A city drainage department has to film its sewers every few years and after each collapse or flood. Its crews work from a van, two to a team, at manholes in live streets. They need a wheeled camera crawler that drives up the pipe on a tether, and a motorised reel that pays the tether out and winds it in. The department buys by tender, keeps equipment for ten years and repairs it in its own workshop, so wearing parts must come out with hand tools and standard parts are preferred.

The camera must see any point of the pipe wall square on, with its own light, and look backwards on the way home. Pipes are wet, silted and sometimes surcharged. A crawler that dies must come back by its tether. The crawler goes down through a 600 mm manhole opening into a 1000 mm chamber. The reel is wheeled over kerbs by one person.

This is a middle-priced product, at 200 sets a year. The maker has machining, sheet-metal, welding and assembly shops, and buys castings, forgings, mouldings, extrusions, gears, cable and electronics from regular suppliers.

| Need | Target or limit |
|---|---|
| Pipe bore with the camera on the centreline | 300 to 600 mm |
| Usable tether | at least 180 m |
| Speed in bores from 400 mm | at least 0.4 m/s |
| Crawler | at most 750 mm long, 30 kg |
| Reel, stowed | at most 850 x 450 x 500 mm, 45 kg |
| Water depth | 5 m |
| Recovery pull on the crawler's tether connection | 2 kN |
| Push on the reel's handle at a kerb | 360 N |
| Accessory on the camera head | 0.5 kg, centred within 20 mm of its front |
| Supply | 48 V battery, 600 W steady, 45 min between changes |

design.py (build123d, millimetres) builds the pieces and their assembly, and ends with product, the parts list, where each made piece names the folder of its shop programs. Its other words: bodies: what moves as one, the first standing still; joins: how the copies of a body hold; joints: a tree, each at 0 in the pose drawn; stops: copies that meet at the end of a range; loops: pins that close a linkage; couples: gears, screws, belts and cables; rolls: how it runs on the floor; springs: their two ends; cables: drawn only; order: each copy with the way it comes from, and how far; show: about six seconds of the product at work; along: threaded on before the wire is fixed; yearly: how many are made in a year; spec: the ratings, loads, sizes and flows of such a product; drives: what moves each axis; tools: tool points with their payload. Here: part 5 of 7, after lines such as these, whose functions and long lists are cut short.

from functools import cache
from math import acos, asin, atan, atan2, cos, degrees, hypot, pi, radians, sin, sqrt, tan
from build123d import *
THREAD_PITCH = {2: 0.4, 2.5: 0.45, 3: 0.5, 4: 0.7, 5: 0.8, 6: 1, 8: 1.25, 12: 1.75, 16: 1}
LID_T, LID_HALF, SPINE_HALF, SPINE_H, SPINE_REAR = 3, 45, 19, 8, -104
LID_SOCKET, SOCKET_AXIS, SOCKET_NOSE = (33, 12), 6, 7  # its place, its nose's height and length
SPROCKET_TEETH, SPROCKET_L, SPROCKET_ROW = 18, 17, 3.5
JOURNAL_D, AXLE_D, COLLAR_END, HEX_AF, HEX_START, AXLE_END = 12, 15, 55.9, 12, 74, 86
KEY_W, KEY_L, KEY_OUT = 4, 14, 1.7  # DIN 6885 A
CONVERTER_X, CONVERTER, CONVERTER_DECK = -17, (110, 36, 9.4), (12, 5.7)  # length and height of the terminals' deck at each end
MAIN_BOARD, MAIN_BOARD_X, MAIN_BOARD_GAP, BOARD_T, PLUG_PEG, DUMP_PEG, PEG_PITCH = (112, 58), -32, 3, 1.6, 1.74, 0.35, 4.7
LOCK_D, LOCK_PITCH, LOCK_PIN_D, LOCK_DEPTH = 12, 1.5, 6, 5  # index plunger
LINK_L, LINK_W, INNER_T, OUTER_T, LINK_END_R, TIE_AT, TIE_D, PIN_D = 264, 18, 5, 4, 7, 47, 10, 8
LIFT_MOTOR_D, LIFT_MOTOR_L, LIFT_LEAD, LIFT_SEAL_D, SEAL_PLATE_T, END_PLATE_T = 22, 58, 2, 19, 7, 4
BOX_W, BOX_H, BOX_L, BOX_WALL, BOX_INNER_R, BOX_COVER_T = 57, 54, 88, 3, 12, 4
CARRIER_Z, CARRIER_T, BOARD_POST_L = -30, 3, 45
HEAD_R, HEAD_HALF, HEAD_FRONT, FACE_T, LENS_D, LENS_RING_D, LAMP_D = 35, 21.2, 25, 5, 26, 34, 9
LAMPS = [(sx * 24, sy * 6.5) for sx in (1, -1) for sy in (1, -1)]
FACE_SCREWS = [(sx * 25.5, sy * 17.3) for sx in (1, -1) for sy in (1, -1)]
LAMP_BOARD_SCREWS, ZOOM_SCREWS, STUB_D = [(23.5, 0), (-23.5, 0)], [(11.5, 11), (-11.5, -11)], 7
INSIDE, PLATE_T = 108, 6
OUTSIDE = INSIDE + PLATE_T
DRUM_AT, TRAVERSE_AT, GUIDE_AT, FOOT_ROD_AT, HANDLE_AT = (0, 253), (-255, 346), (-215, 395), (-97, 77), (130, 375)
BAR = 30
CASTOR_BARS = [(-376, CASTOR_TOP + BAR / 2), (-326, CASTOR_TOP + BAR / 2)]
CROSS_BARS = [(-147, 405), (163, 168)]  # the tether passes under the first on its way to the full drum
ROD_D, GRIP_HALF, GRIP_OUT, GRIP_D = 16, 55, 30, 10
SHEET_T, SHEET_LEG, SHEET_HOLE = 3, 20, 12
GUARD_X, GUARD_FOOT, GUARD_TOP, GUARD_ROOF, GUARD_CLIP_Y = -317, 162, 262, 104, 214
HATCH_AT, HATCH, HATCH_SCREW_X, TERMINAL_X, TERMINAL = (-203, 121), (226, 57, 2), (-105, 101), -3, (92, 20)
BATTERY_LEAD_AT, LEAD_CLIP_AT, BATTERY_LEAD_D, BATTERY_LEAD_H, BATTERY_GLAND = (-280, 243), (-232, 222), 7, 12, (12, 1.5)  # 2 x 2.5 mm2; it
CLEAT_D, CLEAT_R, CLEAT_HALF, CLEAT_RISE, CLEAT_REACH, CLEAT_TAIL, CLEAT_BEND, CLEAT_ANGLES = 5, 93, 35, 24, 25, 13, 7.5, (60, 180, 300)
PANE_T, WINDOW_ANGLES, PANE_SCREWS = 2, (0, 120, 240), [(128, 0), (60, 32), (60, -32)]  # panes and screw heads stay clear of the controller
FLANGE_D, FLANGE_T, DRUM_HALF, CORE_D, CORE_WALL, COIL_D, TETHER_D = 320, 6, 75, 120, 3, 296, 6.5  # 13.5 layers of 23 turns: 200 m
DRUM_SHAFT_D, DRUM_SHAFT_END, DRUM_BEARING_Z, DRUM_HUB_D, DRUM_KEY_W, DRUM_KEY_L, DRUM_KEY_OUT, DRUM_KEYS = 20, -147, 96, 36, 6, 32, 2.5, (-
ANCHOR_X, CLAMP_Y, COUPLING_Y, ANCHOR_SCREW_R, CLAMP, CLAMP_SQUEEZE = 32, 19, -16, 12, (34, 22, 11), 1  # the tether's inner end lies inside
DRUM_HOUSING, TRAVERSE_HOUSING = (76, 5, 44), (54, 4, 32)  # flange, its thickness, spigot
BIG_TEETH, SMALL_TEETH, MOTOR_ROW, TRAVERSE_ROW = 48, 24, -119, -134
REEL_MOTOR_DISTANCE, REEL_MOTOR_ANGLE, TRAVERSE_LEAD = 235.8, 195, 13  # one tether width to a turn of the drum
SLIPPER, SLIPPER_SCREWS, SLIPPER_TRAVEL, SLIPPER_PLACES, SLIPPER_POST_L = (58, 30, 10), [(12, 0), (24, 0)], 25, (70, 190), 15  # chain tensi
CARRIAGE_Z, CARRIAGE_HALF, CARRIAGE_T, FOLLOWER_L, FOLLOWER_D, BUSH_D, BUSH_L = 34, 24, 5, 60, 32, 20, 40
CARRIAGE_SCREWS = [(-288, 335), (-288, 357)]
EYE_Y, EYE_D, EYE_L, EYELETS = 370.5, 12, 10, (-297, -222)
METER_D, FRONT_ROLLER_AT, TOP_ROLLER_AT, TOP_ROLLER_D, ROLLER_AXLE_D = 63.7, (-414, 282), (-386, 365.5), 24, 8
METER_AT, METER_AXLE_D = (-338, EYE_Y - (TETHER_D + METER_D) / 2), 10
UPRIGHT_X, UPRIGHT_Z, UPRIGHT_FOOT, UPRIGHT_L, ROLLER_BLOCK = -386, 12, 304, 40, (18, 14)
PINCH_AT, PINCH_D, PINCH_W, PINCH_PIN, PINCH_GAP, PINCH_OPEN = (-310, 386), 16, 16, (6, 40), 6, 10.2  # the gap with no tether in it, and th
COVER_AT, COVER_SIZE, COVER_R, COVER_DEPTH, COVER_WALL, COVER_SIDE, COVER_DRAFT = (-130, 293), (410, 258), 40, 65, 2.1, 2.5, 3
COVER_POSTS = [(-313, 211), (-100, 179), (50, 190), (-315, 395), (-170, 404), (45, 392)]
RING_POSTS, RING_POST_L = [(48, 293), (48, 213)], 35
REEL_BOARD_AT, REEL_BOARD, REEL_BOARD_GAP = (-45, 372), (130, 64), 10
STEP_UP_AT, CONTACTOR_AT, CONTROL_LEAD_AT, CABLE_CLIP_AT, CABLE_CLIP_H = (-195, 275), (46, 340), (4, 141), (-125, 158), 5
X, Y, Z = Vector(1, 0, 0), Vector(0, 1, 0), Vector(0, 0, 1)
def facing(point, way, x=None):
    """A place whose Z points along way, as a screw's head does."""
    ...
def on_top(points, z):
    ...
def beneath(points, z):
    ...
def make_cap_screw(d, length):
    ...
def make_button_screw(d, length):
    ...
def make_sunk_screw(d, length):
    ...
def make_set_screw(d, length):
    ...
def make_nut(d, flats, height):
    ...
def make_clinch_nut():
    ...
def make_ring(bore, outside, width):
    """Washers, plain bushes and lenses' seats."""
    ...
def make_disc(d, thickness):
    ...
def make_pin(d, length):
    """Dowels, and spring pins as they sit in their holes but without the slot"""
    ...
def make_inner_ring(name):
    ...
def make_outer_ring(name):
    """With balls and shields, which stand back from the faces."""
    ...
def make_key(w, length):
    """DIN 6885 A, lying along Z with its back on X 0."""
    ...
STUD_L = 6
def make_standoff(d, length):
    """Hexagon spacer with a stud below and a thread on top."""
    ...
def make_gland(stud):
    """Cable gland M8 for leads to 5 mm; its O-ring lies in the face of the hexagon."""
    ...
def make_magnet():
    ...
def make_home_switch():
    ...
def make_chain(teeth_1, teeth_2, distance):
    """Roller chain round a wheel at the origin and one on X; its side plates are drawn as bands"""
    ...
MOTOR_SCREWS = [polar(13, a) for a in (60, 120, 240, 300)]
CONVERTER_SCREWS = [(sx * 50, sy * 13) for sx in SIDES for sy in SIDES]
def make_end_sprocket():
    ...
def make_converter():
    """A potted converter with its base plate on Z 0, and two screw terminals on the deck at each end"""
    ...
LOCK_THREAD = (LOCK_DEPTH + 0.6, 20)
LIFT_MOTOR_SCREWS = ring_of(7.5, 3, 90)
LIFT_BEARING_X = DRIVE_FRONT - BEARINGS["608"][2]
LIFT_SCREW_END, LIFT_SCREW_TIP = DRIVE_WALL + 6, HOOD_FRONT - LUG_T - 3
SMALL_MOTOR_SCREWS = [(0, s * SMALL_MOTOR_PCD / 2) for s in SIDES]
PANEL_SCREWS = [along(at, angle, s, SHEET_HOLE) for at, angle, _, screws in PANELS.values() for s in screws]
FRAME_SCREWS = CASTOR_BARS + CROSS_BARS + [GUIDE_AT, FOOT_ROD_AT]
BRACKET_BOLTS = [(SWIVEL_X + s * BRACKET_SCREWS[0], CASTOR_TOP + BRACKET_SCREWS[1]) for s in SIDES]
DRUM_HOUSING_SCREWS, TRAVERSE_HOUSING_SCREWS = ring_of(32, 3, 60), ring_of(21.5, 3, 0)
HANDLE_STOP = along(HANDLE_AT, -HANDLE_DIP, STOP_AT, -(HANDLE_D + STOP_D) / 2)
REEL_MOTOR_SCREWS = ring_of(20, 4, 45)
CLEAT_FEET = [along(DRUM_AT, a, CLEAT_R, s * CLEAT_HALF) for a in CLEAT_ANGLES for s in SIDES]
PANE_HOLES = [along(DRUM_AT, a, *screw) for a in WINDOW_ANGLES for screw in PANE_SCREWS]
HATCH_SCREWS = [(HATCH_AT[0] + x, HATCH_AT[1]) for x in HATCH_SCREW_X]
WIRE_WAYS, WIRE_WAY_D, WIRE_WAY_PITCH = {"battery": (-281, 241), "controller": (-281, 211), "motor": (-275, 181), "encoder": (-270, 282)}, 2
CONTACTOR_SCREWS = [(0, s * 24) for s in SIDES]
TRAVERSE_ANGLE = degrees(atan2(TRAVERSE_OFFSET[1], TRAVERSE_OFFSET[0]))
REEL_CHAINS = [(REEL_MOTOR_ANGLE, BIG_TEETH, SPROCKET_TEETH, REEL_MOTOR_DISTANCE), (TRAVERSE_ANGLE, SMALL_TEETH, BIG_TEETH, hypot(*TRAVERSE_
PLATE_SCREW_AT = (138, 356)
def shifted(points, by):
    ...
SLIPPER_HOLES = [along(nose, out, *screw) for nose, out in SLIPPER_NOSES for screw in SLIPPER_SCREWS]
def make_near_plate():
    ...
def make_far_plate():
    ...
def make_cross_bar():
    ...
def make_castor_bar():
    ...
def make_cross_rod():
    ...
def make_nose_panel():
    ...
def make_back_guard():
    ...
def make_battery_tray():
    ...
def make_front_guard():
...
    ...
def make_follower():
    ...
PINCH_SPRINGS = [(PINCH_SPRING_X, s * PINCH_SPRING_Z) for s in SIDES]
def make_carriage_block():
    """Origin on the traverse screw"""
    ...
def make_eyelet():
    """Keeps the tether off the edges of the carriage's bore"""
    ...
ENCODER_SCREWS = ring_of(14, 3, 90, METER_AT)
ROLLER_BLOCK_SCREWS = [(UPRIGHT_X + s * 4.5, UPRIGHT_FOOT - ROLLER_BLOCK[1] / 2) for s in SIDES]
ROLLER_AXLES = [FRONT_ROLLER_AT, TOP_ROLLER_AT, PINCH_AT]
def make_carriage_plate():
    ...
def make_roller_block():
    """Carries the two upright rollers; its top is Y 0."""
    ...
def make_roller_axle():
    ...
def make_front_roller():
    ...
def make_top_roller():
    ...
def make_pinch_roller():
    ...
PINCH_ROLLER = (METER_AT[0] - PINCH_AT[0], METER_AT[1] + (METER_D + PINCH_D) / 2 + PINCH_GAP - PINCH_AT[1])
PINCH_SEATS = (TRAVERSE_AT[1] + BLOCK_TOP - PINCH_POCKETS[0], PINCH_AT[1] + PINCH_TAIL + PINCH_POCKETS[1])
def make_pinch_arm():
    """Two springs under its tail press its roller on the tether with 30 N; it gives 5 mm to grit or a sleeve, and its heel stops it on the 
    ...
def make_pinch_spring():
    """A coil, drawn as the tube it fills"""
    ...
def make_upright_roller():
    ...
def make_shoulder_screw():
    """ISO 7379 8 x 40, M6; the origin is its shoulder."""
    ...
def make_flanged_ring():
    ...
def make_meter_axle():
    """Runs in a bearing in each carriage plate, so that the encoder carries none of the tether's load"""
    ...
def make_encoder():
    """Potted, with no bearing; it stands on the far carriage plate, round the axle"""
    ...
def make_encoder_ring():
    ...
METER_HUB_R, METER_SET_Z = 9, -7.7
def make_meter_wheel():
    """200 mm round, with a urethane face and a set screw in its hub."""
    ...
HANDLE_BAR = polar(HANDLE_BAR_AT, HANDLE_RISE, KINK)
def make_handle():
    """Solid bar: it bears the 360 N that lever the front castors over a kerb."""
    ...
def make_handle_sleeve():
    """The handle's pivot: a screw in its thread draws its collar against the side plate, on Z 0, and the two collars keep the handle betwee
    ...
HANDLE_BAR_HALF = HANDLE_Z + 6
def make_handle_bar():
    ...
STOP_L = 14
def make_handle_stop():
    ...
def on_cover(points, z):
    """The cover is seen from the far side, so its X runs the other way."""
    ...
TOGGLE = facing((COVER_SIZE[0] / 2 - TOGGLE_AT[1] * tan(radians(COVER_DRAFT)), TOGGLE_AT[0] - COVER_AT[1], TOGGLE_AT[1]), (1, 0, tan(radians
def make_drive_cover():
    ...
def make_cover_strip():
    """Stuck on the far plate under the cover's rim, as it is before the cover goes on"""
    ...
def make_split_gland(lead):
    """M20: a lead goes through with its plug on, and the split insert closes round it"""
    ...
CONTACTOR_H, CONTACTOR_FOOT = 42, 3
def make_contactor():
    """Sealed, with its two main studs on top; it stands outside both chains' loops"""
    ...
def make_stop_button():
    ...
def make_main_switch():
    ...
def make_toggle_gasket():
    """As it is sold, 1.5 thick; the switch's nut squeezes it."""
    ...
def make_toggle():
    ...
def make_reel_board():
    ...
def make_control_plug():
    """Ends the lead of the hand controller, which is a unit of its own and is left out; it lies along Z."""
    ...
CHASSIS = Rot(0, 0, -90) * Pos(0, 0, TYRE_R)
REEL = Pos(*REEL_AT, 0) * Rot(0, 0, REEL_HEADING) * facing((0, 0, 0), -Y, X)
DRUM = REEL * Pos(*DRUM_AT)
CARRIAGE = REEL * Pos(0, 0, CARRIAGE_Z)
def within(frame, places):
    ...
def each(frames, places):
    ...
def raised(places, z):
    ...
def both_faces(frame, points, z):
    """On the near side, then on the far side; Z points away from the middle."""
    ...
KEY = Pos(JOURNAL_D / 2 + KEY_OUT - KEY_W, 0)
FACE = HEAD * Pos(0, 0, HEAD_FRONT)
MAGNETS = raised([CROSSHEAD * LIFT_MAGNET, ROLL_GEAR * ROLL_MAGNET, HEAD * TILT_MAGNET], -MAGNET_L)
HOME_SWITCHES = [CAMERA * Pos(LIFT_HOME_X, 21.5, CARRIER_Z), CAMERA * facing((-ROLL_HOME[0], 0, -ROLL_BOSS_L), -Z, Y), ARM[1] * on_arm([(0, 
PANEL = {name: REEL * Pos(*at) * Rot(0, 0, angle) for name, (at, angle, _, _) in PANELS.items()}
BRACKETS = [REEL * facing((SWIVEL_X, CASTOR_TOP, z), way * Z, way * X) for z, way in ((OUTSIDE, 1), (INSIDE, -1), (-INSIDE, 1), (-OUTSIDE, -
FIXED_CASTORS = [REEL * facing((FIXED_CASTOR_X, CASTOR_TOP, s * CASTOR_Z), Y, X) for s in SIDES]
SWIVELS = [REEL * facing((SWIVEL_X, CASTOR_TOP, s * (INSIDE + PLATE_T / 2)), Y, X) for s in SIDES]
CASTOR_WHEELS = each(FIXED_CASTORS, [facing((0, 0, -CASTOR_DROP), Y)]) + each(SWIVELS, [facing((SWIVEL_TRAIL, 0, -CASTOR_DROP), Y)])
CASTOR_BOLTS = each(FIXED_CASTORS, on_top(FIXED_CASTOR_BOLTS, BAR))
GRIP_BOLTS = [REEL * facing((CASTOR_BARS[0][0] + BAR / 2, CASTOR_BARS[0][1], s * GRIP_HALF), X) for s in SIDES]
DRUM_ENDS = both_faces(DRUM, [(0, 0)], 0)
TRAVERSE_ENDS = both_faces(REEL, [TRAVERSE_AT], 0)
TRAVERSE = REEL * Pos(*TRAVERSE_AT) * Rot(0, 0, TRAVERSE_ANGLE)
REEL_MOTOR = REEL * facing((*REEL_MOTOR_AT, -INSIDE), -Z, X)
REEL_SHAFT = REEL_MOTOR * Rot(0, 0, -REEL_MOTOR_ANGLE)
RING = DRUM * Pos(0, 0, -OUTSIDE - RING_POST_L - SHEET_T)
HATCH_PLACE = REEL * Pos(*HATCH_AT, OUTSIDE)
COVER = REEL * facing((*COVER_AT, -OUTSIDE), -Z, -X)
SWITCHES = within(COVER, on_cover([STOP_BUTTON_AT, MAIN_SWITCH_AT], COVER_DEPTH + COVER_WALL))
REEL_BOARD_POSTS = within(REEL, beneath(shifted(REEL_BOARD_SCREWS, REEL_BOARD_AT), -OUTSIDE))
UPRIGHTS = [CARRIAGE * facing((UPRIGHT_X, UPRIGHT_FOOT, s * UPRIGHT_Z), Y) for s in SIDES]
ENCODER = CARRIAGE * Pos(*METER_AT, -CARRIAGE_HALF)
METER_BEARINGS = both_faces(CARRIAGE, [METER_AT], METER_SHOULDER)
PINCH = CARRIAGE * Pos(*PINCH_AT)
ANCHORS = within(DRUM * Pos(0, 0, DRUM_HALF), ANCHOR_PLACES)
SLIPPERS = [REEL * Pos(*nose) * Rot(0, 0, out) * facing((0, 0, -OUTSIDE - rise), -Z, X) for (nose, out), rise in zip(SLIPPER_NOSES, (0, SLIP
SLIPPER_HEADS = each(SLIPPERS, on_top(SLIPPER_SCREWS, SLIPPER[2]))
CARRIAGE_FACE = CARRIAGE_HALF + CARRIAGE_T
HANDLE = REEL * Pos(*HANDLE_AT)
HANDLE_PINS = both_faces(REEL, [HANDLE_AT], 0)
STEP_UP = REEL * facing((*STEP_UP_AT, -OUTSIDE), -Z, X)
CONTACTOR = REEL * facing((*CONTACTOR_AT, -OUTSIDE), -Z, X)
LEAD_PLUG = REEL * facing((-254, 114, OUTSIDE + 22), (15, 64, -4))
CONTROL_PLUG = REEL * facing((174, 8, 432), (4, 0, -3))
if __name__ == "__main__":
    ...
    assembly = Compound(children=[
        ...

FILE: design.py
        *[FACE * p * make_disc(LAMP_D - 0.1, 2.5) for p in on_top(LAMPS, FACE_T - 3)],  # Lamp lens
        *[FACE * p * make_cap_screw(2, 8) for p in on_top(FACE_SCREWS, FACE_T - 2)],  # Face screw

        *[p * make_magnet() for p in MAGNETS],  # Home magnet
        *[p * make_home_switch() for p in HOME_SWITCHES],  # Home switch
        REEL * Pos(0, 0, -OUTSIDE) * make_far_plate(),  # Far plate-1
        REEL * Pos(0, 0, INSIDE) * make_near_plate(),  # Near plate-1
        *[REEL * p * make_castor_bar() for p in on_top(CASTOR_BARS, 0)],  # Castor bar
        *[REEL * p * make_cross_bar() for p in on_top(CROSS_BARS, 0)],  # Cross bar
        *[REEL * p * make_cross_rod() for p in on_top([GUIDE_AT, FOOT_ROD_AT], 0)],  # Cross rod
        *[p * make_sunk_screw(6, 20) for p in both_faces(REEL, FRAME_SCREWS, OUTSIDE)],  # Frame screw
        PANEL["nose"] * make_nose_panel(),  # Nose panel-1
        PANEL["back"] * make_back_guard(),  # Back guard-1
        PANEL["tray"] * make_battery_tray(),  # Battery tray-1
        PANEL["guard"] * make_front_guard(),  # Front guard-1
        *[p * Rot(180, 0, 0) * make_clinch_nut() for p in both_faces(REEL, PANEL_SCREWS, INSIDE - SHEET_T)],  # Panel nut
        *[p * make_sunk_screw(4, 12) for p in both_faces(REEL, PANEL_SCREWS, OUTSIDE)],  # Panel screw
        REEL * facing((CASTOR_BARS[0][0] - BAR / 2 - 2, CASTOR_BARS[0][1], 0), -Y, X) * make_grip(),  # Grip-1
        *[p * make_ring(5.3, 15, 2) for p in GRIP_BOLTS + raised(GRIP_BOLTS, -BAR - 2)],  # Grip washer
        *[p * make_cap_screw(5, 40) for p in raised(GRIP_BOLTS, 2)],  # Grip screw
        *[p * make_fixed_castor() for p in FIXED_CASTORS],  # Fixed castor
        *[p * make_ring(6.4, 18, 1.6) for p in CASTOR_BOLTS],  # Castor washer
        *[p * make_cap_screw(6, 40) for p in raised(CASTOR_BOLTS, 1.6)],  # Castor screw
        *[p * make_castor_bracket() for p in BRACKETS],  # Castor bracket
        *[p * facing((-SHEET_T / 2, SHEET_T, SHEET_T), X, Y) * make_gusset() for p in BRACKETS],  # Gusset
        *[p * make_button_screw(5, 20) for p in both_faces(REEL, BRACKET_BOLTS, OUTSIDE + SHEET_T)],  # Bracket screw
        *[p * Rot(180, 0, 0) * make_nut(5, 8, 6.2) for p in both_faces(REEL, BRACKET_BOLTS, INSIDE - SHEET_T)],  # Bracket nut
        *[p * make_swivel_plate() for p in SWIVELS],  # Swivel plate
        *[p * make_swivel_fork() for p in SWIVELS],  # Swivel fork
        *[p * make_cap_screw(6, 12) for p in each(SWIVELS, on_top(SWIVEL_BOLTS, SHEET_T))],  # Swivel screw
        *[p * make_castor_wheel() for p in CASTOR_WHEELS[:2]],  # Front wheel
        *[p * make_castor_tread() for p in CASTOR_WHEELS[:2]],  # Front tread
        *[p * make_castor_wheel() for p in CASTOR_WHEELS[2:]],  # Rear wheel
        *[p * make_castor_tread() for p in CASTOR_WHEELS[2:]],  # Rear tread
        *[DRUM * Rot(0, 0, a) * Pos(CLEAT_R, 0, OUTSIDE) * make_cleat() for a in CLEAT_ANGLES],  # Cleat
        *[REEL * p * make_nut(5, 8, 2.5) for p in on_top(CLEAT_FEET, OUTSIDE)],  # Cleat collar nut
        *[REEL * p * make_nut(5, 8, 4.7) for p in on_top(CLEAT_FEET, INSIDE - 4.7)],  # Cleat nut
        HATCH_PLACE * make_battery(),  # Battery-1
        HATCH_PLACE * make_hatch(),  # Hatch-1
        *[REEL * p * make_button_screw(4, 8) for p in on_top(HATCH_SCREWS, OUTSIDE + HATCH[2])],  # Hatch screw
        REEL * Pos(*PLATE_SCREW_AT, OUTSIDE) * make_button_screw(4, 6),  # Plate screw-1
        *[DRUM * Rot(0, 0, a) * Pos(0, 0, OUTSIDE) * make_drum_pane() for a in WINDOW_ANGLES],  # Drum pane
        *[REEL * p * make_button_screw(4, 8) for p in on_top(PANE_HOLES, OUTSIDE + PANE_T)],  # Pane screw
        REEL * Pos(*BATTERY_LEAD_AT, OUTSIDE) * make_battery_gland(),  # Battery lead gland-1
        REEL * facing((*CONTROL_LEAD_AT, INSIDE), -Z) * make_gland(6),  # Control lead gland-1
        REEL * Pos(*LEAD_CLIP_AT, OUTSIDE) * make_lead_clip(),  # Lead clip-1
        REEL * facing((*CABLE_CLIP_AT, INSIDE), -Z, X) * make_cable_clip(),  # Cable clip-1
        REEL * facing((GUARD_X, GUARD_CLIP_Y, 0), -X, Z) * make_cable_clip(),  # Cable clip-2
        *[REEL * Pos(*place, -INSIDE) * make_split_gland(5) for name, place in WIRE_WAYS.items() if name != "battery"],  # Plate gland
        REEL * Pos(*WIRE_WAYS["battery"], -INSIDE) * make_split_gland(BATTERY_LEAD_D),  # Power gland-1
        LEAD_PLUG * make_lead_plug(),  # Battery lead plug-1
        CONTROL_PLUG * make_control_plug(),  # Control plug-1
        *[p * make_drum_housing() for p in raised(DRUM_ENDS, INSIDE)],  # Drum housing
        *[p * make_cap_screw(5, 10) for p in each(DRUM_ENDS, beneath(DRUM_HOUSING_SCREWS, INSIDE - DRUM_HOUSING[1]))],  # Drum housing screw
        *[p * make_inner_ring("6004") for p in raised(DRUM_ENDS, DRUM_BEARING_Z)],  # Drum bearing race
        *[p * make_outer_ring("6004") for p in raised(DRUM_ENDS, DRUM_BEARING_Z)],  # Drum bearing
        DRUM * make_drum_shaft(),  # Drum shaft-1
        DRUM * SHAFT_GLAND * make_shaft_gland(),  # Shaft gland-1
        *[DRUM * Pos(DRUM_SHAFT_D / 2 + DRUM_KEY_OUT - DRUM_KEY_W, 0, z) * make_key(DRUM_KEY_W, DRUM_KEY_L) for z in DRUM_KEYS],  # Drum key
        *[p * make_drum_hub() for p in raised(DRUM_ENDS, DRUM_HALF + FLANGE_T)],  # Drum hub
        *[p * make_drum_flange() for p in raised(DRUM_ENDS, DRUM_HALF)],  # Drum flange
        *[p * make_button_screw(5, 12) for p in each(DRUM_ENDS, on_top(HUB_SCREWS, DRUM_HALF + FLANGE_T + DRUM_HUB_FLANGE))],  # Drum hub screw
        *[DRUM * Rot(0, 0, a) * Pos(*TIE_RODS[0]) * make_drum_tie() for a in range(0, 360, 90)],  # Drum tie
        *[p * make_sunk_screw(5, 16) for p in both_faces(DRUM, TIE_RODS, DRUM_HALF + FLANGE_T)],  # Drum tie screw
        DRUM * make_drum_core(),  # Drum core-1
        *[DRUM * p * make_sunk_screw(4, 12) for p in CORE_SCREWS],  # Core screw
        ANCHORS[0] * make_tether_clamp(),  # Tether clamp-1
        *[ANCHORS[0] * p * make_button_screw(5, 16) for p in on_top(ANCHOR_SCREWS, CLAMP[2])],  # Tether clamp screw
        ANCHORS[1] * make_tether_coupling(),  # Tether coupling-1
        *[ANCHORS[1] * p * make_button_screw(5, 8) for p in on_top(ANCHOR_SCREWS, COUPLING_FOOT)],  # Tether coupling screw
        DRUM * make_tether_coil(),  # Tether coil-1
        DRUM * Pos(0, 0, INSIDE) * make_end_washer(),  # End washer-1
        DRUM * Pos(0, 0, INSIDE + END_WASHER_T) * make_sunk_screw(END_SCREW, 20),  # End screw-1
        DRUM * Pos(0, 0, -INSIDE - DRUM_SPACER_L) * make_drum_spacer(),  # Drum spacer-1
        DRUM * Pos(0, 0, MOTOR_ROW) * make_drum_sprocket(),  # Drum sprocket-1
        DRUM * Pos(0, 0, TRAVERSE_ROW) * make_take_off_sprocket(),  # Take-off sprocket-1
        DRUM * facing((0, DRUM_SHAFT_D / 2 + 8, TRAVERSE_ROW - SET_SCREW_OFFSET), Y) * make_set_screw(5, 8),  # Sprocket screw-1
        TRAVERSE * facing((0, JOURNAL_D / 2 + 7, TRAVERSE_ROW + SET_SCREW_OFFSET), Y) * make_set_screw(5, 8),  # Sprocket screw-2
        REEL_MOTOR * make_reel_motor(),  # Reel motor-1
        REEL_SHAFT * make_reel_shaft(),  # Reel motor shaft-1
        *[REEL_MOTOR * p * make_sunk_screw(5, 12) for p in on_top(REEL_MOTOR_SCREWS, PLATE_T)],  # Reel motor screw
        REEL_SHAFT * Pos(0, 0, REEL_SHAFT_L - SPROCKET_L / 2) * KEY * make_key(KEY_W, KEY_L),  # Axle key-7
        REEL_SHAFT * Pos(0, 0, REEL_SHAFT_L - SPROCKET_L) * make_end_sprocket(),  # End sprocket-5
        REEL_SHAFT * Pos(0, 0, REEL_SHAFT_L) * make_ring(4.3, 18, 1.5),  # Motor washer-1
        REEL_SHAFT * Pos(0, 0, REEL_SHAFT_L + 1.5) * make_cap_screw(4, 10),  # Motor end screw-1
        DRUM * Pos(0, 0, MOTOR_ROW) * Rot(0, 0, REEL_MOTOR_ANGLE) * make_chain(*REEL_CHAINS[0][1:]),  # Drum chain-1
        DRUM * Pos(0, 0, TRAVERSE_ROW) * Rot(0, 0, TRAVERSE_ANGLE) * make_chain(*REEL_CHAINS[1][1:]),  # Traverse chain-1
        *[REEL * p * make_standoff(5, SLIPPER_POST_L) for p in beneath(SLIPPER_HOLES[2:], -OUTSIDE)],  # Tensioner post
        *[p * make_chain_tensioner() for p in SLIPPERS],  # Chain tensioner
        *[p * make_ring(5.3, 10, 1) for p in SLIPPER_HEADS],  # Tensioner washer
        *[p * make_button_screw(5, 16) for p in raised(SLIPPER_HEADS, 1)],  # Tensioner screw
        *[REEL * p * make_standoff(4, RING_POST_L) for p in beneath(RING_POSTS, -OUTSIDE)],  # Ring post
        RING * make_ring_bracket(),  # Ring bracket-1
        *[REEL * p * make_button_screw(4, 8) for p in beneath(RING_POSTS, -OUTSIDE - RING_POST_L - SHEET_T)],  # Ring post screw
        RING * make_ring_stator(),  # Drum slip ring-1
        RING * make_ring_rotor(),  # Drum slip ring rotor-1
        *[RING * p * make_button_screw(3, 6) for p in beneath(RING_SCREWS, -2.5)],  # Drum slip ring screw
        *[p * make_traverse_housing() for p in raised(TRAVERSE_ENDS, INSIDE)],  # Traverse housing
        *[p * make_button_screw(4, 10) for p in each(TRAVERSE_ENDS, beneath(TRAVERSE_HOUSING_SCREWS, TRAVERSE_SHOULDER))],  # Traverse housing screw
        *[p * make_inner_ring("6801") for p in raised(TRAVERSE_ENDS, TRAVERSE_SHOULDER)],  # Traverse bearing race
        *[p * make_outer_ring("6801") for p in raised(TRAVERSE_ENDS, TRAVERSE_SHOULDER)],  # Traverse bearing
        TRAVERSE * make_traverse_screw(),  # Traverse screw-1
        TRAVERSE * Pos(0, 0, TRAVERSE_ROW) * make_traverse_sprocket(),  # Traverse sprocket-1
        CARRIAGE * Pos(*TRAVERSE_AT, -FOLLOWER_L / 2) * make_follower(),  # Follower nut-1
        CARRIAGE * Pos(*TRAVERSE_AT) * make_carriage_block(),  # Carriage block-1
        *[CARRIAGE * facing((x, EYE_Y, 0), X) * make_eyelet() for x in EYELETS],  # Eyelet
        CARRIAGE * Pos(*GUIDE_AT, -BUSH_L / 2) * make_ring(ROD_D + 0.1, BUSH_D, BUSH_L),  # Guide bush-1
        *[CARRIAGE * Pos(0, 0, z) * make_carriage_plate() for z in (CARRIAGE_HALF, -CARRIAGE_FACE)],  # Carriage plate
        *[p * make_button_screw(5, 12) for p in both_faces(CARRIAGE, CARRIAGE_SCREWS, CARRIAGE_FACE)],  # Carriage screw
        *[CARRIAGE * p * make_roller_axle() for p in on_top(ROLLER_AXLES, 0)],  # Roller axle
        *[p * make_button_screw(4, 12) for p in both_faces(CARRIAGE, ROLLER_AXLES, CARRIAGE_FACE)],  # Roller axle screw
        CARRIAGE * Pos(*FRONT_ROLLER_AT) * make_front_roller(),  # Front roller-1
        CARRIAGE * Pos(*TOP_ROLLER_AT) * make_top_roller(),  # Top roller-1
        PINCH * make_pinch_arm(),  # Pinch arm-1
        PINCH * Pos(*PINCH_ROLLER, -PINCH_PIN[1] / 2) * make_pin(*PINCH_PIN),  # Pinch pin-1
        PINCH * Pos(*PINCH_ROLLER) * make_pinch_roller(),  # Pinch roller-1
        *[CARRIAGE * facing((x, PINCH_SEATS[0], z), Y) * make_pinch_spring() for x, z in PINCH_SPRINGS],  # Pinch spring
        CARRIAGE * Pos(UPRIGHT_X, UPRIGHT_FOOT) * make_roller_block(),  # Roller block-1
        *[p * make_button_screw(3, 10) for p in both_faces(CARRIAGE, ROLLER_BLOCK_SCREWS, CARRIAGE_FACE)],  # Roller block screw
        *[p * make_upright_roller() for p in raised(UPRIGHTS, UPRIGHT_L / 2)],  # Upright roller
        *[p * make_shoulder_screw() for p in UPRIGHTS],  # Shoulder screw
        ENCODER * make_encoder(),  # Encoder-1
        ENCODER * Pos(0, 0, 3) * make_encoder_ring(),  # Encoder ring-1
        CARRIAGE * Pos(*METER_AT) * make_meter_axle(),  # Meter axle-1
        *[p * make_inner_ring("F688") for p in METER_BEARINGS],  # Meter bearing race
        *[p * make_flanged_ring() for p in METER_BEARINGS],  # Meter bearing
        *[CARRIAGE * p * make_button_screw(3, 10) for p in beneath(ENCODER_SCREWS, -CARRIAGE_FACE)],  # Encoder screw
        CARRIAGE * Pos(*METER_AT) * make_meter_wheel(),  # Measuring wheel-1
        CARRIAGE * Pos(*METER_AT) * facing((0, -METER_HUB_R, METER_SET_Z), -Y) * make_set_screw(3, 4),  # Measuring wheel screw-1
        HANDLE * make_handle(),  # Handle-1
        HANDLE * Pos(*HANDLE_BAR, -HANDLE_BAR_HALF) * make_handle_bar(),  # Handle bar-1
        *[p * Rot(180, 0, 0) * make_handle_sleeve() for p in raised(HANDLE_PINS, INSIDE)],  # Handle sleeve
        *[p * make_sunk_screw(6, 20) for p in raised(HANDLE_PINS, OUTSIDE)],  # Handle screw
        *[p * make_handle_stop() for p in both_faces(REEL, [HANDLE_STOP], INSIDE - STOP_L)],  # Handle stop
        *[p * Rot(180, 0, 0) * make_cap_screw(8, 20) for p in both_faces(REEL, [HANDLE_STOP], INSIDE - STOP_L)],  # Handle stop screw
        *[p * make_standoff(3, REEL_BOARD_GAP) for p in REEL_BOARD_POSTS],  # Reel board post
        REEL * facing((*REEL_BOARD_AT, -OUTSIDE - REEL_BOARD_GAP), -Z, -X) * make_reel_board(),  # Reel board-1
        *[p * make_button_screw(3, 6) for p in raised(REEL_BOARD_POSTS, REEL_BOARD_GAP + BOARD_T)],  # Reel board screw
        STEP_UP * make_converter(),  # Step-up converter-1
        *[STEP_UP * p * make_sunk_screw(3, 10) for p in on_top(CONVERTER_SCREWS, CONVERTER_DECK[1])],  # Step-up screw
        CONTACTOR * make_contactor(),  # Contactor-1
        *[CONTACTOR * p * make_button_screw(4, 8) for p in on_top(CONTACTOR_SCREWS, CONTACTOR_FOOT)],  # Contactor screw
        COVER * make_cover_strip(),  # Drive cover seal-1
        *[COVER * p * make_standoff(4, COVER_DEPTH) for p in on_cover(COVER_POSTS, 0)],  # Cover post
        COVER * make_drive_cover(),  # Drive cover-1
        *[COVER * p * make_button_screw(4, 10) for p in on_cover(COVER_POSTS, COVER_DEPTH + COVER_WALL)],  # Drive cover screw
        SWITCHES[0] * make_stop_button(),  # Stop button-1
        SWITCHES[1] * make_main_switch(),  # Main switch-1
        *[p * make_nut(22, 28, 5) for p in raised(SWITCHES, -COVER_WALL - 5)],  # Switch nut
        COVER * TOGGLE * Pos(0, 0, 1.2) * make_toggle(),  # Wind switch-1
        COVER * TOGGLE * Pos(0, 0, -0.3) * make_toggle_gasket(),  # Wind switch gasket-1
        COVER * TOGGLE * Pos(0, 0, -COVER_SIDE - 2) * make_nut(12, 15, 2),  # Wind switch nut-1
    ])


# ---------------------------------------------------------------- pieces
def some(piece, *numbers):
    return [f"{piece}-{n}" for n in numbers]


def span(piece, first, last):
    return some(piece, *range(first, last + 1))


def every(piece, count):
    return span(piece, 1, count)


def ones(*pieces):
    return [f"{piece}-1" for piece in pieces]


def numbered(n, *pieces):
    return [f"{piece}-{n}" for piece in pieces]


def made(material, finish, *pieces):
    return {piece: {"folder": piece.lower().replace(" ", "_"), "material": material, "finish": finish} for piece in pieces}


def standard(name, *pieces):
    return {piece: {"bought": name} for piece in pieces}


def stainless(name, *pieces):
    return {piece: {"bought": name, "material": "stainless steel 304", "finish": "stainless steel"} for piece in pieces}


def bought(name, finish, grams, material="steel C45", threads=None):
    return {"bought": name, "finish": finish, "material": material, "grams": grams, **({"threads": threads} if threads else {})}


def unit(name, finish, fixed, moving):
    """A bought unit's two parts, each as its piece's name, its grams and its threads."""
    return {piece: bought(name, finish if piece == fixed[0] else "steel", grams, threads=threads) for piece, grams, threads in (fixed, moving)}


def male(d, start, end, pitch=None):
    return [{"male": True, "d": d, "pitch": pitch or THREAD_PITCH[d], "from": [0, 0, start], "to": [0, 0, end]}]


def female(d, points, start, end, pitch=None):
    return [{"male": False, "d": d, "pitch": pitch or THREAD_PITCH[d], "from": [x, y, start], "to": [x, y, end]} for x, y in points]


def set_thread(d, hub, z, bore):
    return [{"male": False, "d": d, "pitch": THREAD_PITCH[d], "from": [0, hub / 2, z], "to": [0, bore / 2, z]}]


def standoff(d, length):
    return bought(f"hexagon standoff M{d} x {length}, male and female", "brass", round(0.018 * d * d * length, 1), "brass C360", male(d, 0, -STUD_L) + female(d, [(0, 0)], length, length - 2.5 * d))


def gland(stud):
    return bought("cable gland M8 IP68 with O-ring", "nickel", 6, "brass C360", male(8, 0, -stud))


def rubber(name, grams):
    return bought(name, "black rubber", grams, "rubber NBR")


AL, SHEET_AL, SS, TURNED_SS = "aluminium 6061-T6", "aluminium 5052-H32", "stainless steel 304", "stainless steel 303"
ORANGE, BLACK, GREY = "#e8620c paint", "black paint", "#77808c paint"
ORIGIN = [(0, 0)]
FIXED_CASTOR, SWIVEL_CASTOR = "fixed plate castor 100 mm, 80 kg", "swivel plate castor 100 mm with brake, 80 kg"
LIFT_SCREW, TRAVERSE_SCREW = "lead screw Tr12 x 2 with bronze flange nut", f"self-reversing lead screw 20 x 13, stroke {2 * TRAVERSE_STROKE:g}, with follower nut"

PIECES = {
    **made("brass CC754S", "nickel", "Body"),
    **made(AL, "aluminium", "Lid", "Side cover", "Bulkhead", "Tail tube", "Hub", "Rim", "Rim face", "Left rail", "Right rail", "Upper housing", "Lift housing", "Seal plate", "End plate", "Crosshead",
           "Light plate", "Bezel", "Camera box", "Box cover", "Fork", "Fork cap", "Head", "Face plate", "Drum spacer", "Drum tie"),
    **made(AL, "black aluminium", "Window ring", "Drum housing", "Traverse housing", "Drum hub", "Carriage block", "Roller block", "Pinch arm", "Tether clamp"),
    **made(TURNED_SS, "stainless steel", "Pivot bar", "Link tie", "Tilt trunnion", "Hollow trunnion", "Cross rod", "Roller axle", "Meter axle", "Drum shaft", "End washer", "Handle sleeve", "Handle stop"),
    **made("stainless steel 420", "stainless steel", "Drive axle", "Axle"),
    **made(SS, "stainless steel", "Bumper", "Bumper tab", "Outer link", "Inner link", "Tail spring", "Pinch spring", "Grip", "Cleat", "Handle", "Handle bar"),
    **made("steel C45", "steel", "End sprocket", "Double sprocket"),
    **made("phosphor bronze", "bronze", "Short sleeve", "Long sleeve", "Slider sleeve"),
    **made("brass C360", "brass", "Roll pinion", "Roll gear", "Tilt pinion", "Tilt idler", "Tilt gear"),
    **made("rubber NR", "black rubber", "Base tyre"),
    **made("acrylic", "clear", "Flood window"),
    **made("PC", "clear", "Drum pane"),
    **made("FR4", "green", "Main board", "Camera board", "Reel board"),
    **made("FR4", "white", "Flood board", "Lamp board"),
    **made(SHEET_AL, ORANGE, "Far plate", "Near plate", "Hatch"),
    **made(SHEET_AL, GREY, "Nose panel"),
    **made(SHEET_AL, BLACK, "Back guard", "Battery tray", "Front guard", "Drum flange", "Carriage plate"),
    **made(SHEET_AL, "aluminium", "Carrier", "Ring bracket"),
    **made("mild steel S235", ORANGE, "Castor bracket", "Gusset"),
    **made("aluminium 6063-T6", "aluminium", "Castor bar", "Cross bar", "Drum core"),
    **made("acetal (POM)", "black plastic", "Front roller", "Top roller", "Pinch roller", "Upright roller", "Chain tensioner"),
    **made("PA12", "black plastic", "Gear guard"),
    **made("ABS", "#8d949c plastic", "Drive cover"),
    **standard("BEARING 6801", "Inner bearing race", "Inner bearing", "Traverse bearing race", "Traverse bearing"),
    **standard("BEARING 6902", "Outer bearing race", "Outer bearing"),
    **standard("BEARING 608", "Lift bearing race", "Lift bearing"),
    **standard("BEARING 6804", "Roll bearing race", "Roll bearing"),
    **standard("BEARING 6004", "Drum bearing race", "Drum bearing"),
    **standard("MAGNET 3x2", "Home magnet"),
    **stainless("ISO2338 6x40", "Pinch pin"),
    **stainless("ISO2338 3x8", "Idler pin", "Cover dowel", "Rail dowel"),
    **standard("CLINCH M4", "Panel nut"),
    "Gear pin": bought("spring pin ISO 8752 4 x 20", "blackened steel", 1.2, "spring steel"),
    **stainless("ISO4762 M2x5", "Camera slip ring screw"),
    **stainless("ISO4762 M2x6", "Lift motor screw", "Roll motor screw", "Fork cap screw", "Tilt motor screw", "Lamp board screw"),
    **stainless("ISO4762 M2x8", "Face screw"),
    **stainless("ISO4762 M2.5x10", "Box cover screw"),
    **stainless("ISO4762 M2.5x16", "Box screw"),

    **stainless("ISO4762 M3x8", "Bulkhead screw"),
    **stainless("ISO4762 M3x10", "Lift nut screw"),
    **stainless("ISO4762 M4x10", "Tail screw", "Motor end screw"),
    **stainless("ISO4762 M4x35", "Rim screw"),
    **stainless("ISO4762 M5x10", "Drum housing screw"),
    **stainless("ISO4762 M5x25", "Wheel screw"),
    **stainless("ISO4762 M5x40", "Grip screw"),
    **stainless("ISO4762 M6x12", "Hub screw", "Swivel screw"),
    **stainless("ISO4762 M6x40", "Castor screw"),
    **stainless("ISO4762 M8x20", "Handle stop screw"),
    **stainless("ISO7380 M3x6", "Gear guard screw", "Camera board screw", "Drum slip ring screw", "Reel board screw"),
    **stainless("ISO7380 M3x8", "Rear camera screw"),
    **stainless("ISO7380 M3x10", "Main board screw", "Dump resistor screw", "Roller block screw", "Encoder screw"),
    **stainless("ISO7380 M3x25", "Drive motor screw"),
    **stainless("ISO7380 M4x6", "Clutch screw", "Plate screw"),
    **stainless("ISO7380 M4x8", "Hatch screw", "Pane screw", "Ring post screw", "Contactor screw"),
    **stainless("ISO7380 M4x10", "Bumper screw", "Rail screw", "Housing screw", "Traverse housing screw", "Drive cover screw"),
    **stainless("ISO7380 M4x12", "Roller axle screw"),
    **stainless("ISO7380 M5x8", "Tether coupling screw"),
    **stainless("ISO7380 M5x12", "Centre pin screw", "Drum hub screw", "Carriage screw"),
    **stainless("ISO7380 M5x16", "End pin screw", "Tether clamp screw", "Tensioner screw"),
    **stainless("ISO7380 M5x20", "Bar pin screw", "Bracket screw"),
    **stainless("ISO10642 M2.5x6", "Roof screw"),
    **stainless("ISO10642 M2.5x8", "Bezel screw"),
    **stainless("ISO10642 M3x8", "Lid screw"),
    **stainless("ISO10642 M3x10", "Cover screw", "End plate screw", "Converter screw", "Step-up screw"),
    **stainless("ISO10642 M3x12", "Seal plate screw"),
    **stainless("ISO10642 M4x12", "Tie screw", "Panel screw", "Core screw"),
    "Grease plug": bought("sealing screw M5 x 10, countersunk, with an O-ring under its head", "stainless steel", 2, SS, male(5, -3.1, -10)),
    **stainless("ISO10642 M5x12", "Reel motor screw"),
    **stainless("ISO10642 M5x16", "Drum tie screw"),
    **stainless("ISO10642 M12x20", "End screw"),
    **stainless("ISO10642 M6x20", "Frame screw", "Handle screw"),
    **stainless("ISO4026 M3x4", "Measuring wheel screw"),
    **stainless("ISO4026 M5x8", "Sprocket screw"),
    **stainless("ISO4032 M5", "Cleat nut"),
    **stainless("ISO7040 M5", "Bracket nut"),
    **stainless("ISO4035 M5", "Cleat collar nut"),
    **stainless("ISO4035 M8", "Lift lock nut"),
    **stainless("ISO7089 M5", "Pin washer", "Tensioner washer"),
    "Grip washer": bought("heavy washer DIN 7349 M5, A2", "stainless steel", 2.4, SS),
    **{piece: bought("large washer ISO 7093 6.4 x 18 x 1.6", "stainless steel", 2.8, SS) for piece in ("Hub washer", "Castor washer")},
    "Motor washer": bought("wide washer 4.3 x 18 x 1.5", "stainless steel", 2.8, SS),
    "Axle key": bought("parallel key DIN 6885 A 4 x 4 x 14", "steel", 1.7),
    "Drum key": bought("parallel key DIN 6885 A 6 x 6 x 32", "steel", 8.7),
    "Pinion key": bought("parallel key DIN 6885 A 2 x 2 x 14", "steel", 0.4), "Roll key": bought("parallel key DIN 6885 A 3 x 3 x 8", "steel", 0.5),
    "Roll circlip": {**bought("circlip DIN 471 20 x 1.2", "blackened steel", 1.3, "spring steel"), "flexible": True},
    "Clutch spring": {**bought("disc spring DIN 2093 A 12.5 x 6.2 x 0.7", "blackened steel", 0.5, "spring steel"), "flexible": True},
    "Pinion bearing": bought("needle bearing HK1416, 14 x 20 x 16", "steel", 14, "bearing steel 100Cr6"),
    "Lift wear sleeve": bought("hardened, ground inner ring 8 x 12 x 10, stainless", "stainless steel", 4.9, "stainless steel 420"),
    "Roll wear sleeve": bought("hardened, ground inner ring 20 x 24 x 10, stainless", "stainless steel", 10.7, "stainless steel 420"),
    "Shoulder screw": bought("shoulder screw ISO 7379 8 x 40 M6", "stainless steel", 23, SS, male(6, 0, -11)),
    "Main board post": bought("spacer 3.2 x 6 x 3", "brass", 0.5, "brass C360"), "Reel board post": standoff(3, REEL_BOARD_GAP), "Carrier post": standoff(3, -CARRIER_Z), "Camera board post": standoff(3, BOARD_POST_L),
    "Ring post": standoff(4, RING_POST_L), "Cover post": standoff(4, COVER_DEPTH), "Tensioner post": standoff(5, SLIPPER_POST_L),
    "Battery lead gland": bought("elbow cable gland M12 x 1.5 IP68 with O-ring, for leads of 4 to 7.5 mm", "nickel", 24, "brass C360", male(BATTERY_GLAND[0], 0, -PLATE_T, BATTERY_GLAND[1])),
    "Shaft gland": bought("cable gland M6 IP68 with O-ring, for leads of 2 to 3.2 mm", "nickel", 3, "brass C360", male(SHAFT_GLAND_D, 0, -4)),
    "Control lead gland": gland(6), "Lift gland": bought("elbow cable gland M8 IP68 with O-ring", "nickel", 10, "brass C360", male(8, 0, -END_PLATE_T)),
    "Plate gland": bought("split cable gland M20 x 1.5 IP68 with O-ring, with an insert for leads of 5 mm", "black plastic", 11, "PA6", male(WIRE_WAY_D, 0, -PLATE_T, WIRE_WAY_PITCH)),
    "Power gland": bought("split cable gland M20 x 1.5 IP68 with O-ring, with an insert for leads of 7 mm", "black plastic", 11, "PA6", male(WIRE_WAY_D, 0, -PLATE_T, WIRE_WAY_PITCH)),
    "Fork socket": bought("wire-to-wire socket, 12 ways of 1 A, pitch 1.25", "white", 0.4, "PA6"), "Fork plug": bought("wire-to-wire plug, 12 ways of 1 A, pitch 1.25", "white", 0.3, "PA6"),
    "Lead potting": bought("two-part polyurethane potting resin", "black rubber", 0.05, "TPU"),
    "Link clip": bought("screw-in swivel clip M3 for leads of 5 mm", "black plastic", 1, "PA6", male(3, 0, 0.5 - INNER_T)),
    "Dump resistor": bought("thick-film power resistor TO-247, 6.8 ohms, 150 W, insulated", "black plastic", 4, "PA6 V0"),
    "Lid socket": bought("underwater elbow socket M8 with O-ring and flying leads, 8 ways of 2 A", "nickel", 18, "brass C360", male(8, 0, -LID_T - SPINE_H) + [{"male": True, "d": 8, "pitch": 1, "from": [-7, 0, SOCKET_AXIS], "to": [-7 - SOCKET_NOSE, 0, SOCKET_AXIS]}]),
    "Box socket": bought("underwater socket M8 with O-ring and flying leads, 8 ways of 2 A", "nickel", 6, "brass C360", male(8, 0, -BOX_COVER_T) + male(8, 3, 3 + SOCKET_NOSE, 1)),
    "Lead plug": bought("moulded underwater plug with coupling nut M8 x 1, 8 ways of 2 A", "black plastic", 4, "PA6", female(8, ORIGIN, 0, SOCKET_NOSE - 1, 1)),
    "Lift lead clip": bought("screw-in cable clip M3 for leads of 3 mm", "black plastic", 0.5, "PA6", male(3, 0, -3.8)),
    "Home switch": bought("Hall switch 5 V, 3 mT, potted, with flying leads", "black plastic", 0.2, "PA6"),
    "Cover seal": rubber("O-ring NBR 70, 210 x 2", 2.6), "Lid seal": rubber("O-ring NBR 70, 165 x 2", 2), "Lift housing seal": rubber("O-ring NBR 70, 25.5 x 1", 0.1),
    "Box seal": rubber("O-ring NBR 70, 58 x 1", 0.2), "Cap seal": rubber("O-ring NBR 70, 66 x 1", 0.2), "Face seal": rubber("O-ring NBR 70, 52 x 1", 0.2), "Tilt seal": rubber("O-ring NBR 70, 8 x 1.5", 0.1),
    "Window seal": rubber("O-ring NBR 70, 142 x 1.5", 1),
    "Drive cover seal": bought("self-adhesive closed-cell EPDM foam strip 6 x 3, 1.26 m", "black rubber", 4, "foam"),
    "Axle seal": rubber("double-lip shaft seal NBR 15 x 26 x 7", 5), "Lift seal": rubber("double-lip shaft seal NBR 12 x 19 x 5 with stainless spring, for 1 bar", 2), "Roll seal": rubber("double-lip shaft seal NBR 24 x 32 x 5", 4),
    "Tyre": bought("pneumatic tyre 200 x 58 on 4 inch rim, with tube", "black rubber", 650, "rubber NR"),
    "Wheel chain": bought("roller chain ISO 606 04C, 58 links, endless", "blackened steel", 52), "Drum chain": bought("roller chain ISO 606 04C, 108 links", "blackened steel", 96), "Traverse chain": bought("roller chain ISO 606 04C, 122 links", "blackened steel", 108),
    "Bevel gear": bought("hardened bevel gear module 1.25, 32 teeth", "blackened steel", 62), "Bevel pinion": bought("hardened bevel pinion module 1.25, 16 teeth, bore 8 with keyway, hub ground to 14", "blackened steel", 22),
    "Drum sprocket": bought("sprocket 04C, 48 teeth, bore 20 with keyway", "blackened steel", 235),
    "Take-off sprocket": bought("sprocket 04C, 24 teeth, bore 20 with keyway", "blackened steel", 98, threads=set_thread(5, 36, -SET_SCREW_OFFSET, DRUM_SHAFT_D)),
    "Traverse sprocket": bought("sprocket 04C, 48 teeth, bore 12", "blackened steel", 220, threads=set_thread(5, 28, SET_SCREW_OFFSET, JOURNAL_D)),
    **unit("planetary gear motor 24 V 80 W, 66:1, 32 mm, with encoder", "black paint", ("Drive motor", 520, female(3, MOTOR_SCREWS, 0, -8)), ("Drive motor shaft", 20, None)),
    **unit("planetary gear motor 24 V 20 W, 35:1, 22 mm, with encoder", "steel", ("Lift motor", 130, female(2, LIFT_MOTOR_SCREWS, 0, -5)), ("Lift motor shaft", 3, None)),
    **unit("planetary gear motor 24 V 3 W, 370:1, 16 mm, with encoder, long shaft", "steel", ("Roll motor", 45, female(2, SMALL_MOTOR_SCREWS, 0, -5)), ("Roll motor shaft", 1.2, None)),
    **unit("planetary gear motor 24 V 3 W, 690:1, 16 mm, with encoder", "steel", ("Tilt motor", 47, female(2, SMALL_MOTOR_SCREWS, 0, -5)), ("Tilt motor shaft", 1, None)),
    **unit("planetary gear motor 48 V 220 W, 21:1, 52 mm, with encoder and a brake with hand release", "black paint", ("Reel motor", 2300, female(5, REEL_MOTOR_SCREWS, 0, -10)), ("Reel motor shaft", 60, female(4, ORIGIN, REEL_SHAFT_L - 0.3, REEL_SHAFT_L - 10.3))),
    **unit("capsule slip ring 12.5 mm, 12 ways of 2 A", "black plastic", ("Camera slip ring", 10, None), ("Camera slip ring rotor", 3, None)),
    **unit("capsule slip ring 22 mm, 2 ways of 10 A and 4 of 2 A", "black plastic", ("Drum slip ring", 30, None), ("Drum slip ring rotor", 8, None)),
    **unit("bearingless magnetic ring encoder 5 V, bore 10, 200 pulses, IP67", "black plastic", ("Encoder", 15, female(3, shifted(ENCODER_SCREWS, (-METER_AT[0], -METER_AT[1])), 0, 7)), ("Encoder ring", 5, None)),
    **unit("flanged ball bearing F688 2RS 8 x 16 x 5, stainless", "steel", ("Meter bearing", 3, None), ("Meter bearing race", 1.4, None)),
    **unit("ball bearing MR128 8 x 12 x 3.5", "steel", ("Tilt bearing", 0.7, None), ("Tilt bearing race", 0.4, None)),
    "Lift screw": bought(LIFT_SCREW, "stainless steel", 100, SS, male(8, LIFT_SCREW_END, LIFT_BEARING_X)), "Lift nut": bought(LIFT_SCREW, "bronze", 20, "phosphor bronze"),
    "Traverse screw": bought(TRAVERSE_SCREW, "stainless steel", 500, SS), "Follower nut": bought(TRAVERSE_SCREW, "bronze", 250, "phosphor bronze"),
    "Guide bush": bought("plain bush 16 x 20 x 40", "bronze", 38, "sintered bronze"),
    "Measuring wheel": bought("measuring wheel 200 mm, urethane face, bore 10", "black plastic", 25, "PA6", set_thread(3, -2 * METER_HUB_R, METER_SET_Z, -METER_AXLE_D)),
    "Eyelet": bought("ceramic guide eyelet 8 x 12 x 10", "white", 2, "glass"),
    "Fixed castor": bought(FIXED_CASTOR, "zinc steel", 250, threads=female(6, FIXED_CASTOR_BOLTS, 0, -9)),
    "Front wheel": bought(FIXED_CASTOR, "dark grey plastic", 95, "PP"), "Front tread": bought(FIXED_CASTOR, "#1c74b8 plastic", 80, "TPU"),
    "Swivel plate": bought(SWIVEL_CASTOR, "zinc steel", 190, threads=female(6, SWIVEL_BOLTS, 0, -9)), "Swivel fork": bought(SWIVEL_CASTOR, "zinc steel", 230),
    "Rear wheel": bought(SWIVEL_CASTOR, "black plastic", 95, "PP"), "Rear tread": bought(SWIVEL_CASTOR, "black plastic", 80, "TPU"),
    "Converter": bought("isolated DC converter, chassis mount with screw terminals, 66 to 160 V in, 24 V 500 W out", "black plastic", 110, AL),
    "Step-up converter": bought("isolated DC converter, chassis mount with screw terminals, 48 V to 110 V, 700 W, with enable input and current limit", "black plastic", 110, AL),
    "Contactor": bought("sealed DC contactor, breaks 50 A at 450 V, coil 48 V 2 W, with auxiliary contact", "black plastic", 120, "PA6 V0"),
    "Battery": bought("lithium battery 48 V 12 Ah with protection, thermistor and slow 25 A fuse", "black plastic", 3600, "ABS V0"),
    "Fill valve": bought("nitrogen fill valve M8 x 1 with O-ring and cap", "nickel", 6, "brass C360", male(8, 0, -6, 1)),
    "Tether socket": bought("underwater socket M16 x 1 with O-ring, 6 ways, 300 V 10 A", "stainless steel", 40, SS, male(16, 0, -16)),
    "Tether plug": bought("underwater cable plug, 6 ways, 300 V 10 A, keyed, with aramid anchor and locking groove", "stainless steel", 210, SS),
    "Locking plunger": bought("index plunger M12 x 1.5, stainless, hardened pin 6", "yellow plastic", 28, SS, male(LOCK_D, *LOCK_THREAD[::-1], LOCK_PITCH)),
    "Tether coupling": bought("sealed cable coupling with two lugs, 6 ways, 300 V 10 A", "black plastic", 20, "PA6"),
    "Trunnion bush": bought("nylon wire bush 3.2 x 4.2 x 12", "black plastic", 0.1, "PA6"),
    "Tether coil": bought("tether cable 6.5 mm, 200 m, aramid cord in a polyurethane jacket, 2 x 1.5 mm2 and two pairs", "#e6c619 rubber", 10400, "TPE"),
    "Battery lead plug": bought("cable coupling, 2 ways, 32 A, for leads of 7 mm", "nickel", 45, "brass C360"),
    "Control plug": bought("cable plug, 8 ways", "black plastic", 25, "PA6"),
    "Lead clip": bought("screw-in cable clip M4", "black plastic", 3, "PA6", male(4, 0, -6)),
    "Cable clip": bought("self-adhesive cable clip for leads of 5 mm", "black plastic", 1, "PA6"),
    "Rear camera": bought("sealed rear camera 12 V with two lamps, IP68", "aluminium", 70, AL),
    "Zoom block": bought("block camera 12 V 3 W, 1080p, 10x zoom", "black plastic", 65, "PC", female(2, ZOOM_SCREWS, 0, -6)),
    "Window": bought("sapphire window 30 x 2", "clear", 5.6, "glass"), "Lamp lens": bought("glass lens 8.9 x 2.5", "clear", 0.4, "glass"),
    "Stop button": bought("emergency stop button 22 mm, two opening contacts, 60 V 6 A", "red plastic", 45, "PA6 V0", male(22, 0, -12, 1)),
    "Main switch": bought("rotary main switch 22 mm, 60 V 32 A", "black plastic", 40, "PA6 V0", male(22, 0, -12, 1)),
    "Wind switch": bought("sealed toggle switch 12 mm, on-off-on", "black plastic", 18, "PA6 V0", male(12, 0, -9, 0.75)),
    "Switch nut": bought("panel nut M22 x 1", "black plastic", 2, "PA6", female(22, ORIGIN, 0, 5, 1)),
    "Wind switch gasket": rubber("sealing washer 12 x 18 x 1.5", 0.3), "Carrier grommet": rubber("grommet for a 7 mm hole in 3 mm", 0.2),
    "Wind switch nut": bought("panel nut M12 x 0.75", "nickel", 1.5, "brass C360", female(12, ORIGIN, 0, 2, 0.75)),
}


# ---------------------------------------------------------------- bodies, joints and joins
def at(frame, x=0, y=0, z=0):
    return [round(v, 3) for v in (frame * Pos(x, y, z)).position]


def way(frame, direction=Z):
    return (frame * Pos(direction)).position - frame.position


def hinge(name, on, frame, moves=None, **more):
    return {"name": name, "type": "hinge", "on": on, "moves": moves or name, "at": at(frame), "axis": way(frame), **more}


def pairs(first, second, kind):
    return [[a, b, kind] for a, b in zip(first, second * len(first))]


AHEAD, LEFT, NEAR, AFT = way(CHASSIS, X), way(CHASSIS, Y), way(REEL), way(REEL, X)
WHEELS = ["left drive", "left middle wheel", "left front wheel", "right drive", "right middle wheel", "right front wheel"]
SHAFTS = ["Drive axle-1", "Axle-1", "Axle-3", "Drive axle-2", "Axle-2", "Axle-4"]
SPROCKETS = ["End sprocket-1", "Double sprocket-1", "End sprocket-3", "End sprocket-2", "Double sprocket-2", "End sprocket-4"]
LARGE_WHEELS = {1: 1, 3: 2, 4: 3, 6: 4}
ROLLERS = ["Front roller-1", "Top roller-1", *every("Upright roller", 2)]
ROLLER_PLACES = within(CARRIAGE, on_top(ROLLER_AXLES[:2], 0)) + UPRIGHTS


def large_wheel(n):
    return numbered(n, "Rim", "Tyre", "Rim face") + span("Rim screw", 4 * n - 3, 4 * n) + span("Wheel screw", 4 * n - 3, 4 * n)


def wheel_body(n):
    copies = [SHAFTS[n - 1], SPROCKETS[n - 1]] + numbered(n, "Inner bearing race", "Outer bearing race", "Axle key", "Hub", "Base tyre", "Hub washer", "Hub screw")
    return copies + (large_wheel(LARGE_WHEELS[n]) if n in LARGE_WHEELS else []) + (numbered(n // 3 + 1, "Bevel gear", "Gear pin") + numbered(n // 3 + 7, "Inner bearing race") if n % 3 == 1 else [])


def counted(**counts):
    return [copy for piece, count in counts.items() for copy in every(piece.replace("_", " "), count)]


BODIES = {
    "chassis": ["Body-1"],
    **{name: wheel_body(n) for n, name in enumerate(WHEELS, 1)},
    "left motor": numbered(1, "Drive motor shaft", "Bevel pinion", "Pinion key"),
    "right motor": numbered(2, "Drive motor shaft", "Bevel pinion", "Pinion key"),
    "outer links": counted(Outer_link=2, Pivot_bar=1, Short_sleeve=2, Pin_washer=2, Bar_pin_screw=2),
    "inner links": counted(Inner_link=2, Link_clip=1, Link_tie=1, Tie_screw=2, Long_sleeve=4, End_pin_screw=4, Centre_pin_screw=2) + span("Short sleeve", 3, 4) + span("Pin washer", 5, 10),
    "crosshead": counted(Crosshead=1, Lift_nut=1, Lift_nut_screw=2, Slider_sleeve=2) + span("Pin washer", 3, 4) + span("Bar pin screw", 3, 4) + ["Home magnet-1"],
    "lift screw": ones("Lift screw", "Lift motor shaft", "Lift wear sleeve", "Lift bearing race", "Lift lock nut"),
    "platform": ones("Upper housing", "Rear camera", "Lift housing", "Lift motor", "Lift bearing", "Seal plate", "Lift seal", "End plate", "Lift gland", "Light plate", "Flood board", "Lead potting", "Window seal", "Flood window", "Bezel", "Roll seal", "Camera box", "Box cover",
                     "Carrier", "Carrier grommet", "Camera board", "Roll motor", "Camera slip ring") + ["Fill valve-3"] + span("Lead plug", 2, 4)
    + counted(Housing_screw=6, Rear_camera_screw=2, Lift_motor_screw=3, Lift_housing_seal=2, Seal_plate_screw=4, End_plate_screw=4, Bezel_screw=7, Roll_bearing=2, Box_screw=4, Box_seal=2, Box_cover_screw=4, Box_socket=3,
              Carrier_post=3, Camera_board_post=3, Camera_board_screw=3, Roll_motor_screw=2, Camera_slip_ring_screw=2, Roof_screw=8, Lift_lead_clip=2, Home_switch=2),
    "roll pinion": ones("Roll motor shaft", "Roll pinion"),
    "fork": ones("Fork", "Roll wear sleeve", "Roll gear", "Roll key", "Roll circlip", "Camera slip ring rotor", "Fork socket", "Fork plug", "Tilt motor", "Idler pin") + ["Home magnet-2", "Home switch-3"]
    + counted(Roll_bearing_race=2, Fork_cap=2, Cap_seal=2, Fork_cap_screw=10, Tilt_motor_screw=2, Tilt_bearing=2, Tilt_seal=2),
    "tilt pinion": ones("Tilt motor shaft", "Tilt pinion"),
    "tilt idler": ones("Tilt idler"),
    "head": ones("Head", "Tilt trunnion", "Tilt gear", "Clutch spring", "Clutch screw", "Hollow trunnion", "Trunnion bush", "Zoom block", "Lamp board", "Face seal", "Face plate", "Window", "Window ring") + ["Home magnet-3"]
    + counted(Tilt_bearing_race=2, Lamp_board_screw=4, Lamp_lens=4, Face_screw=4),
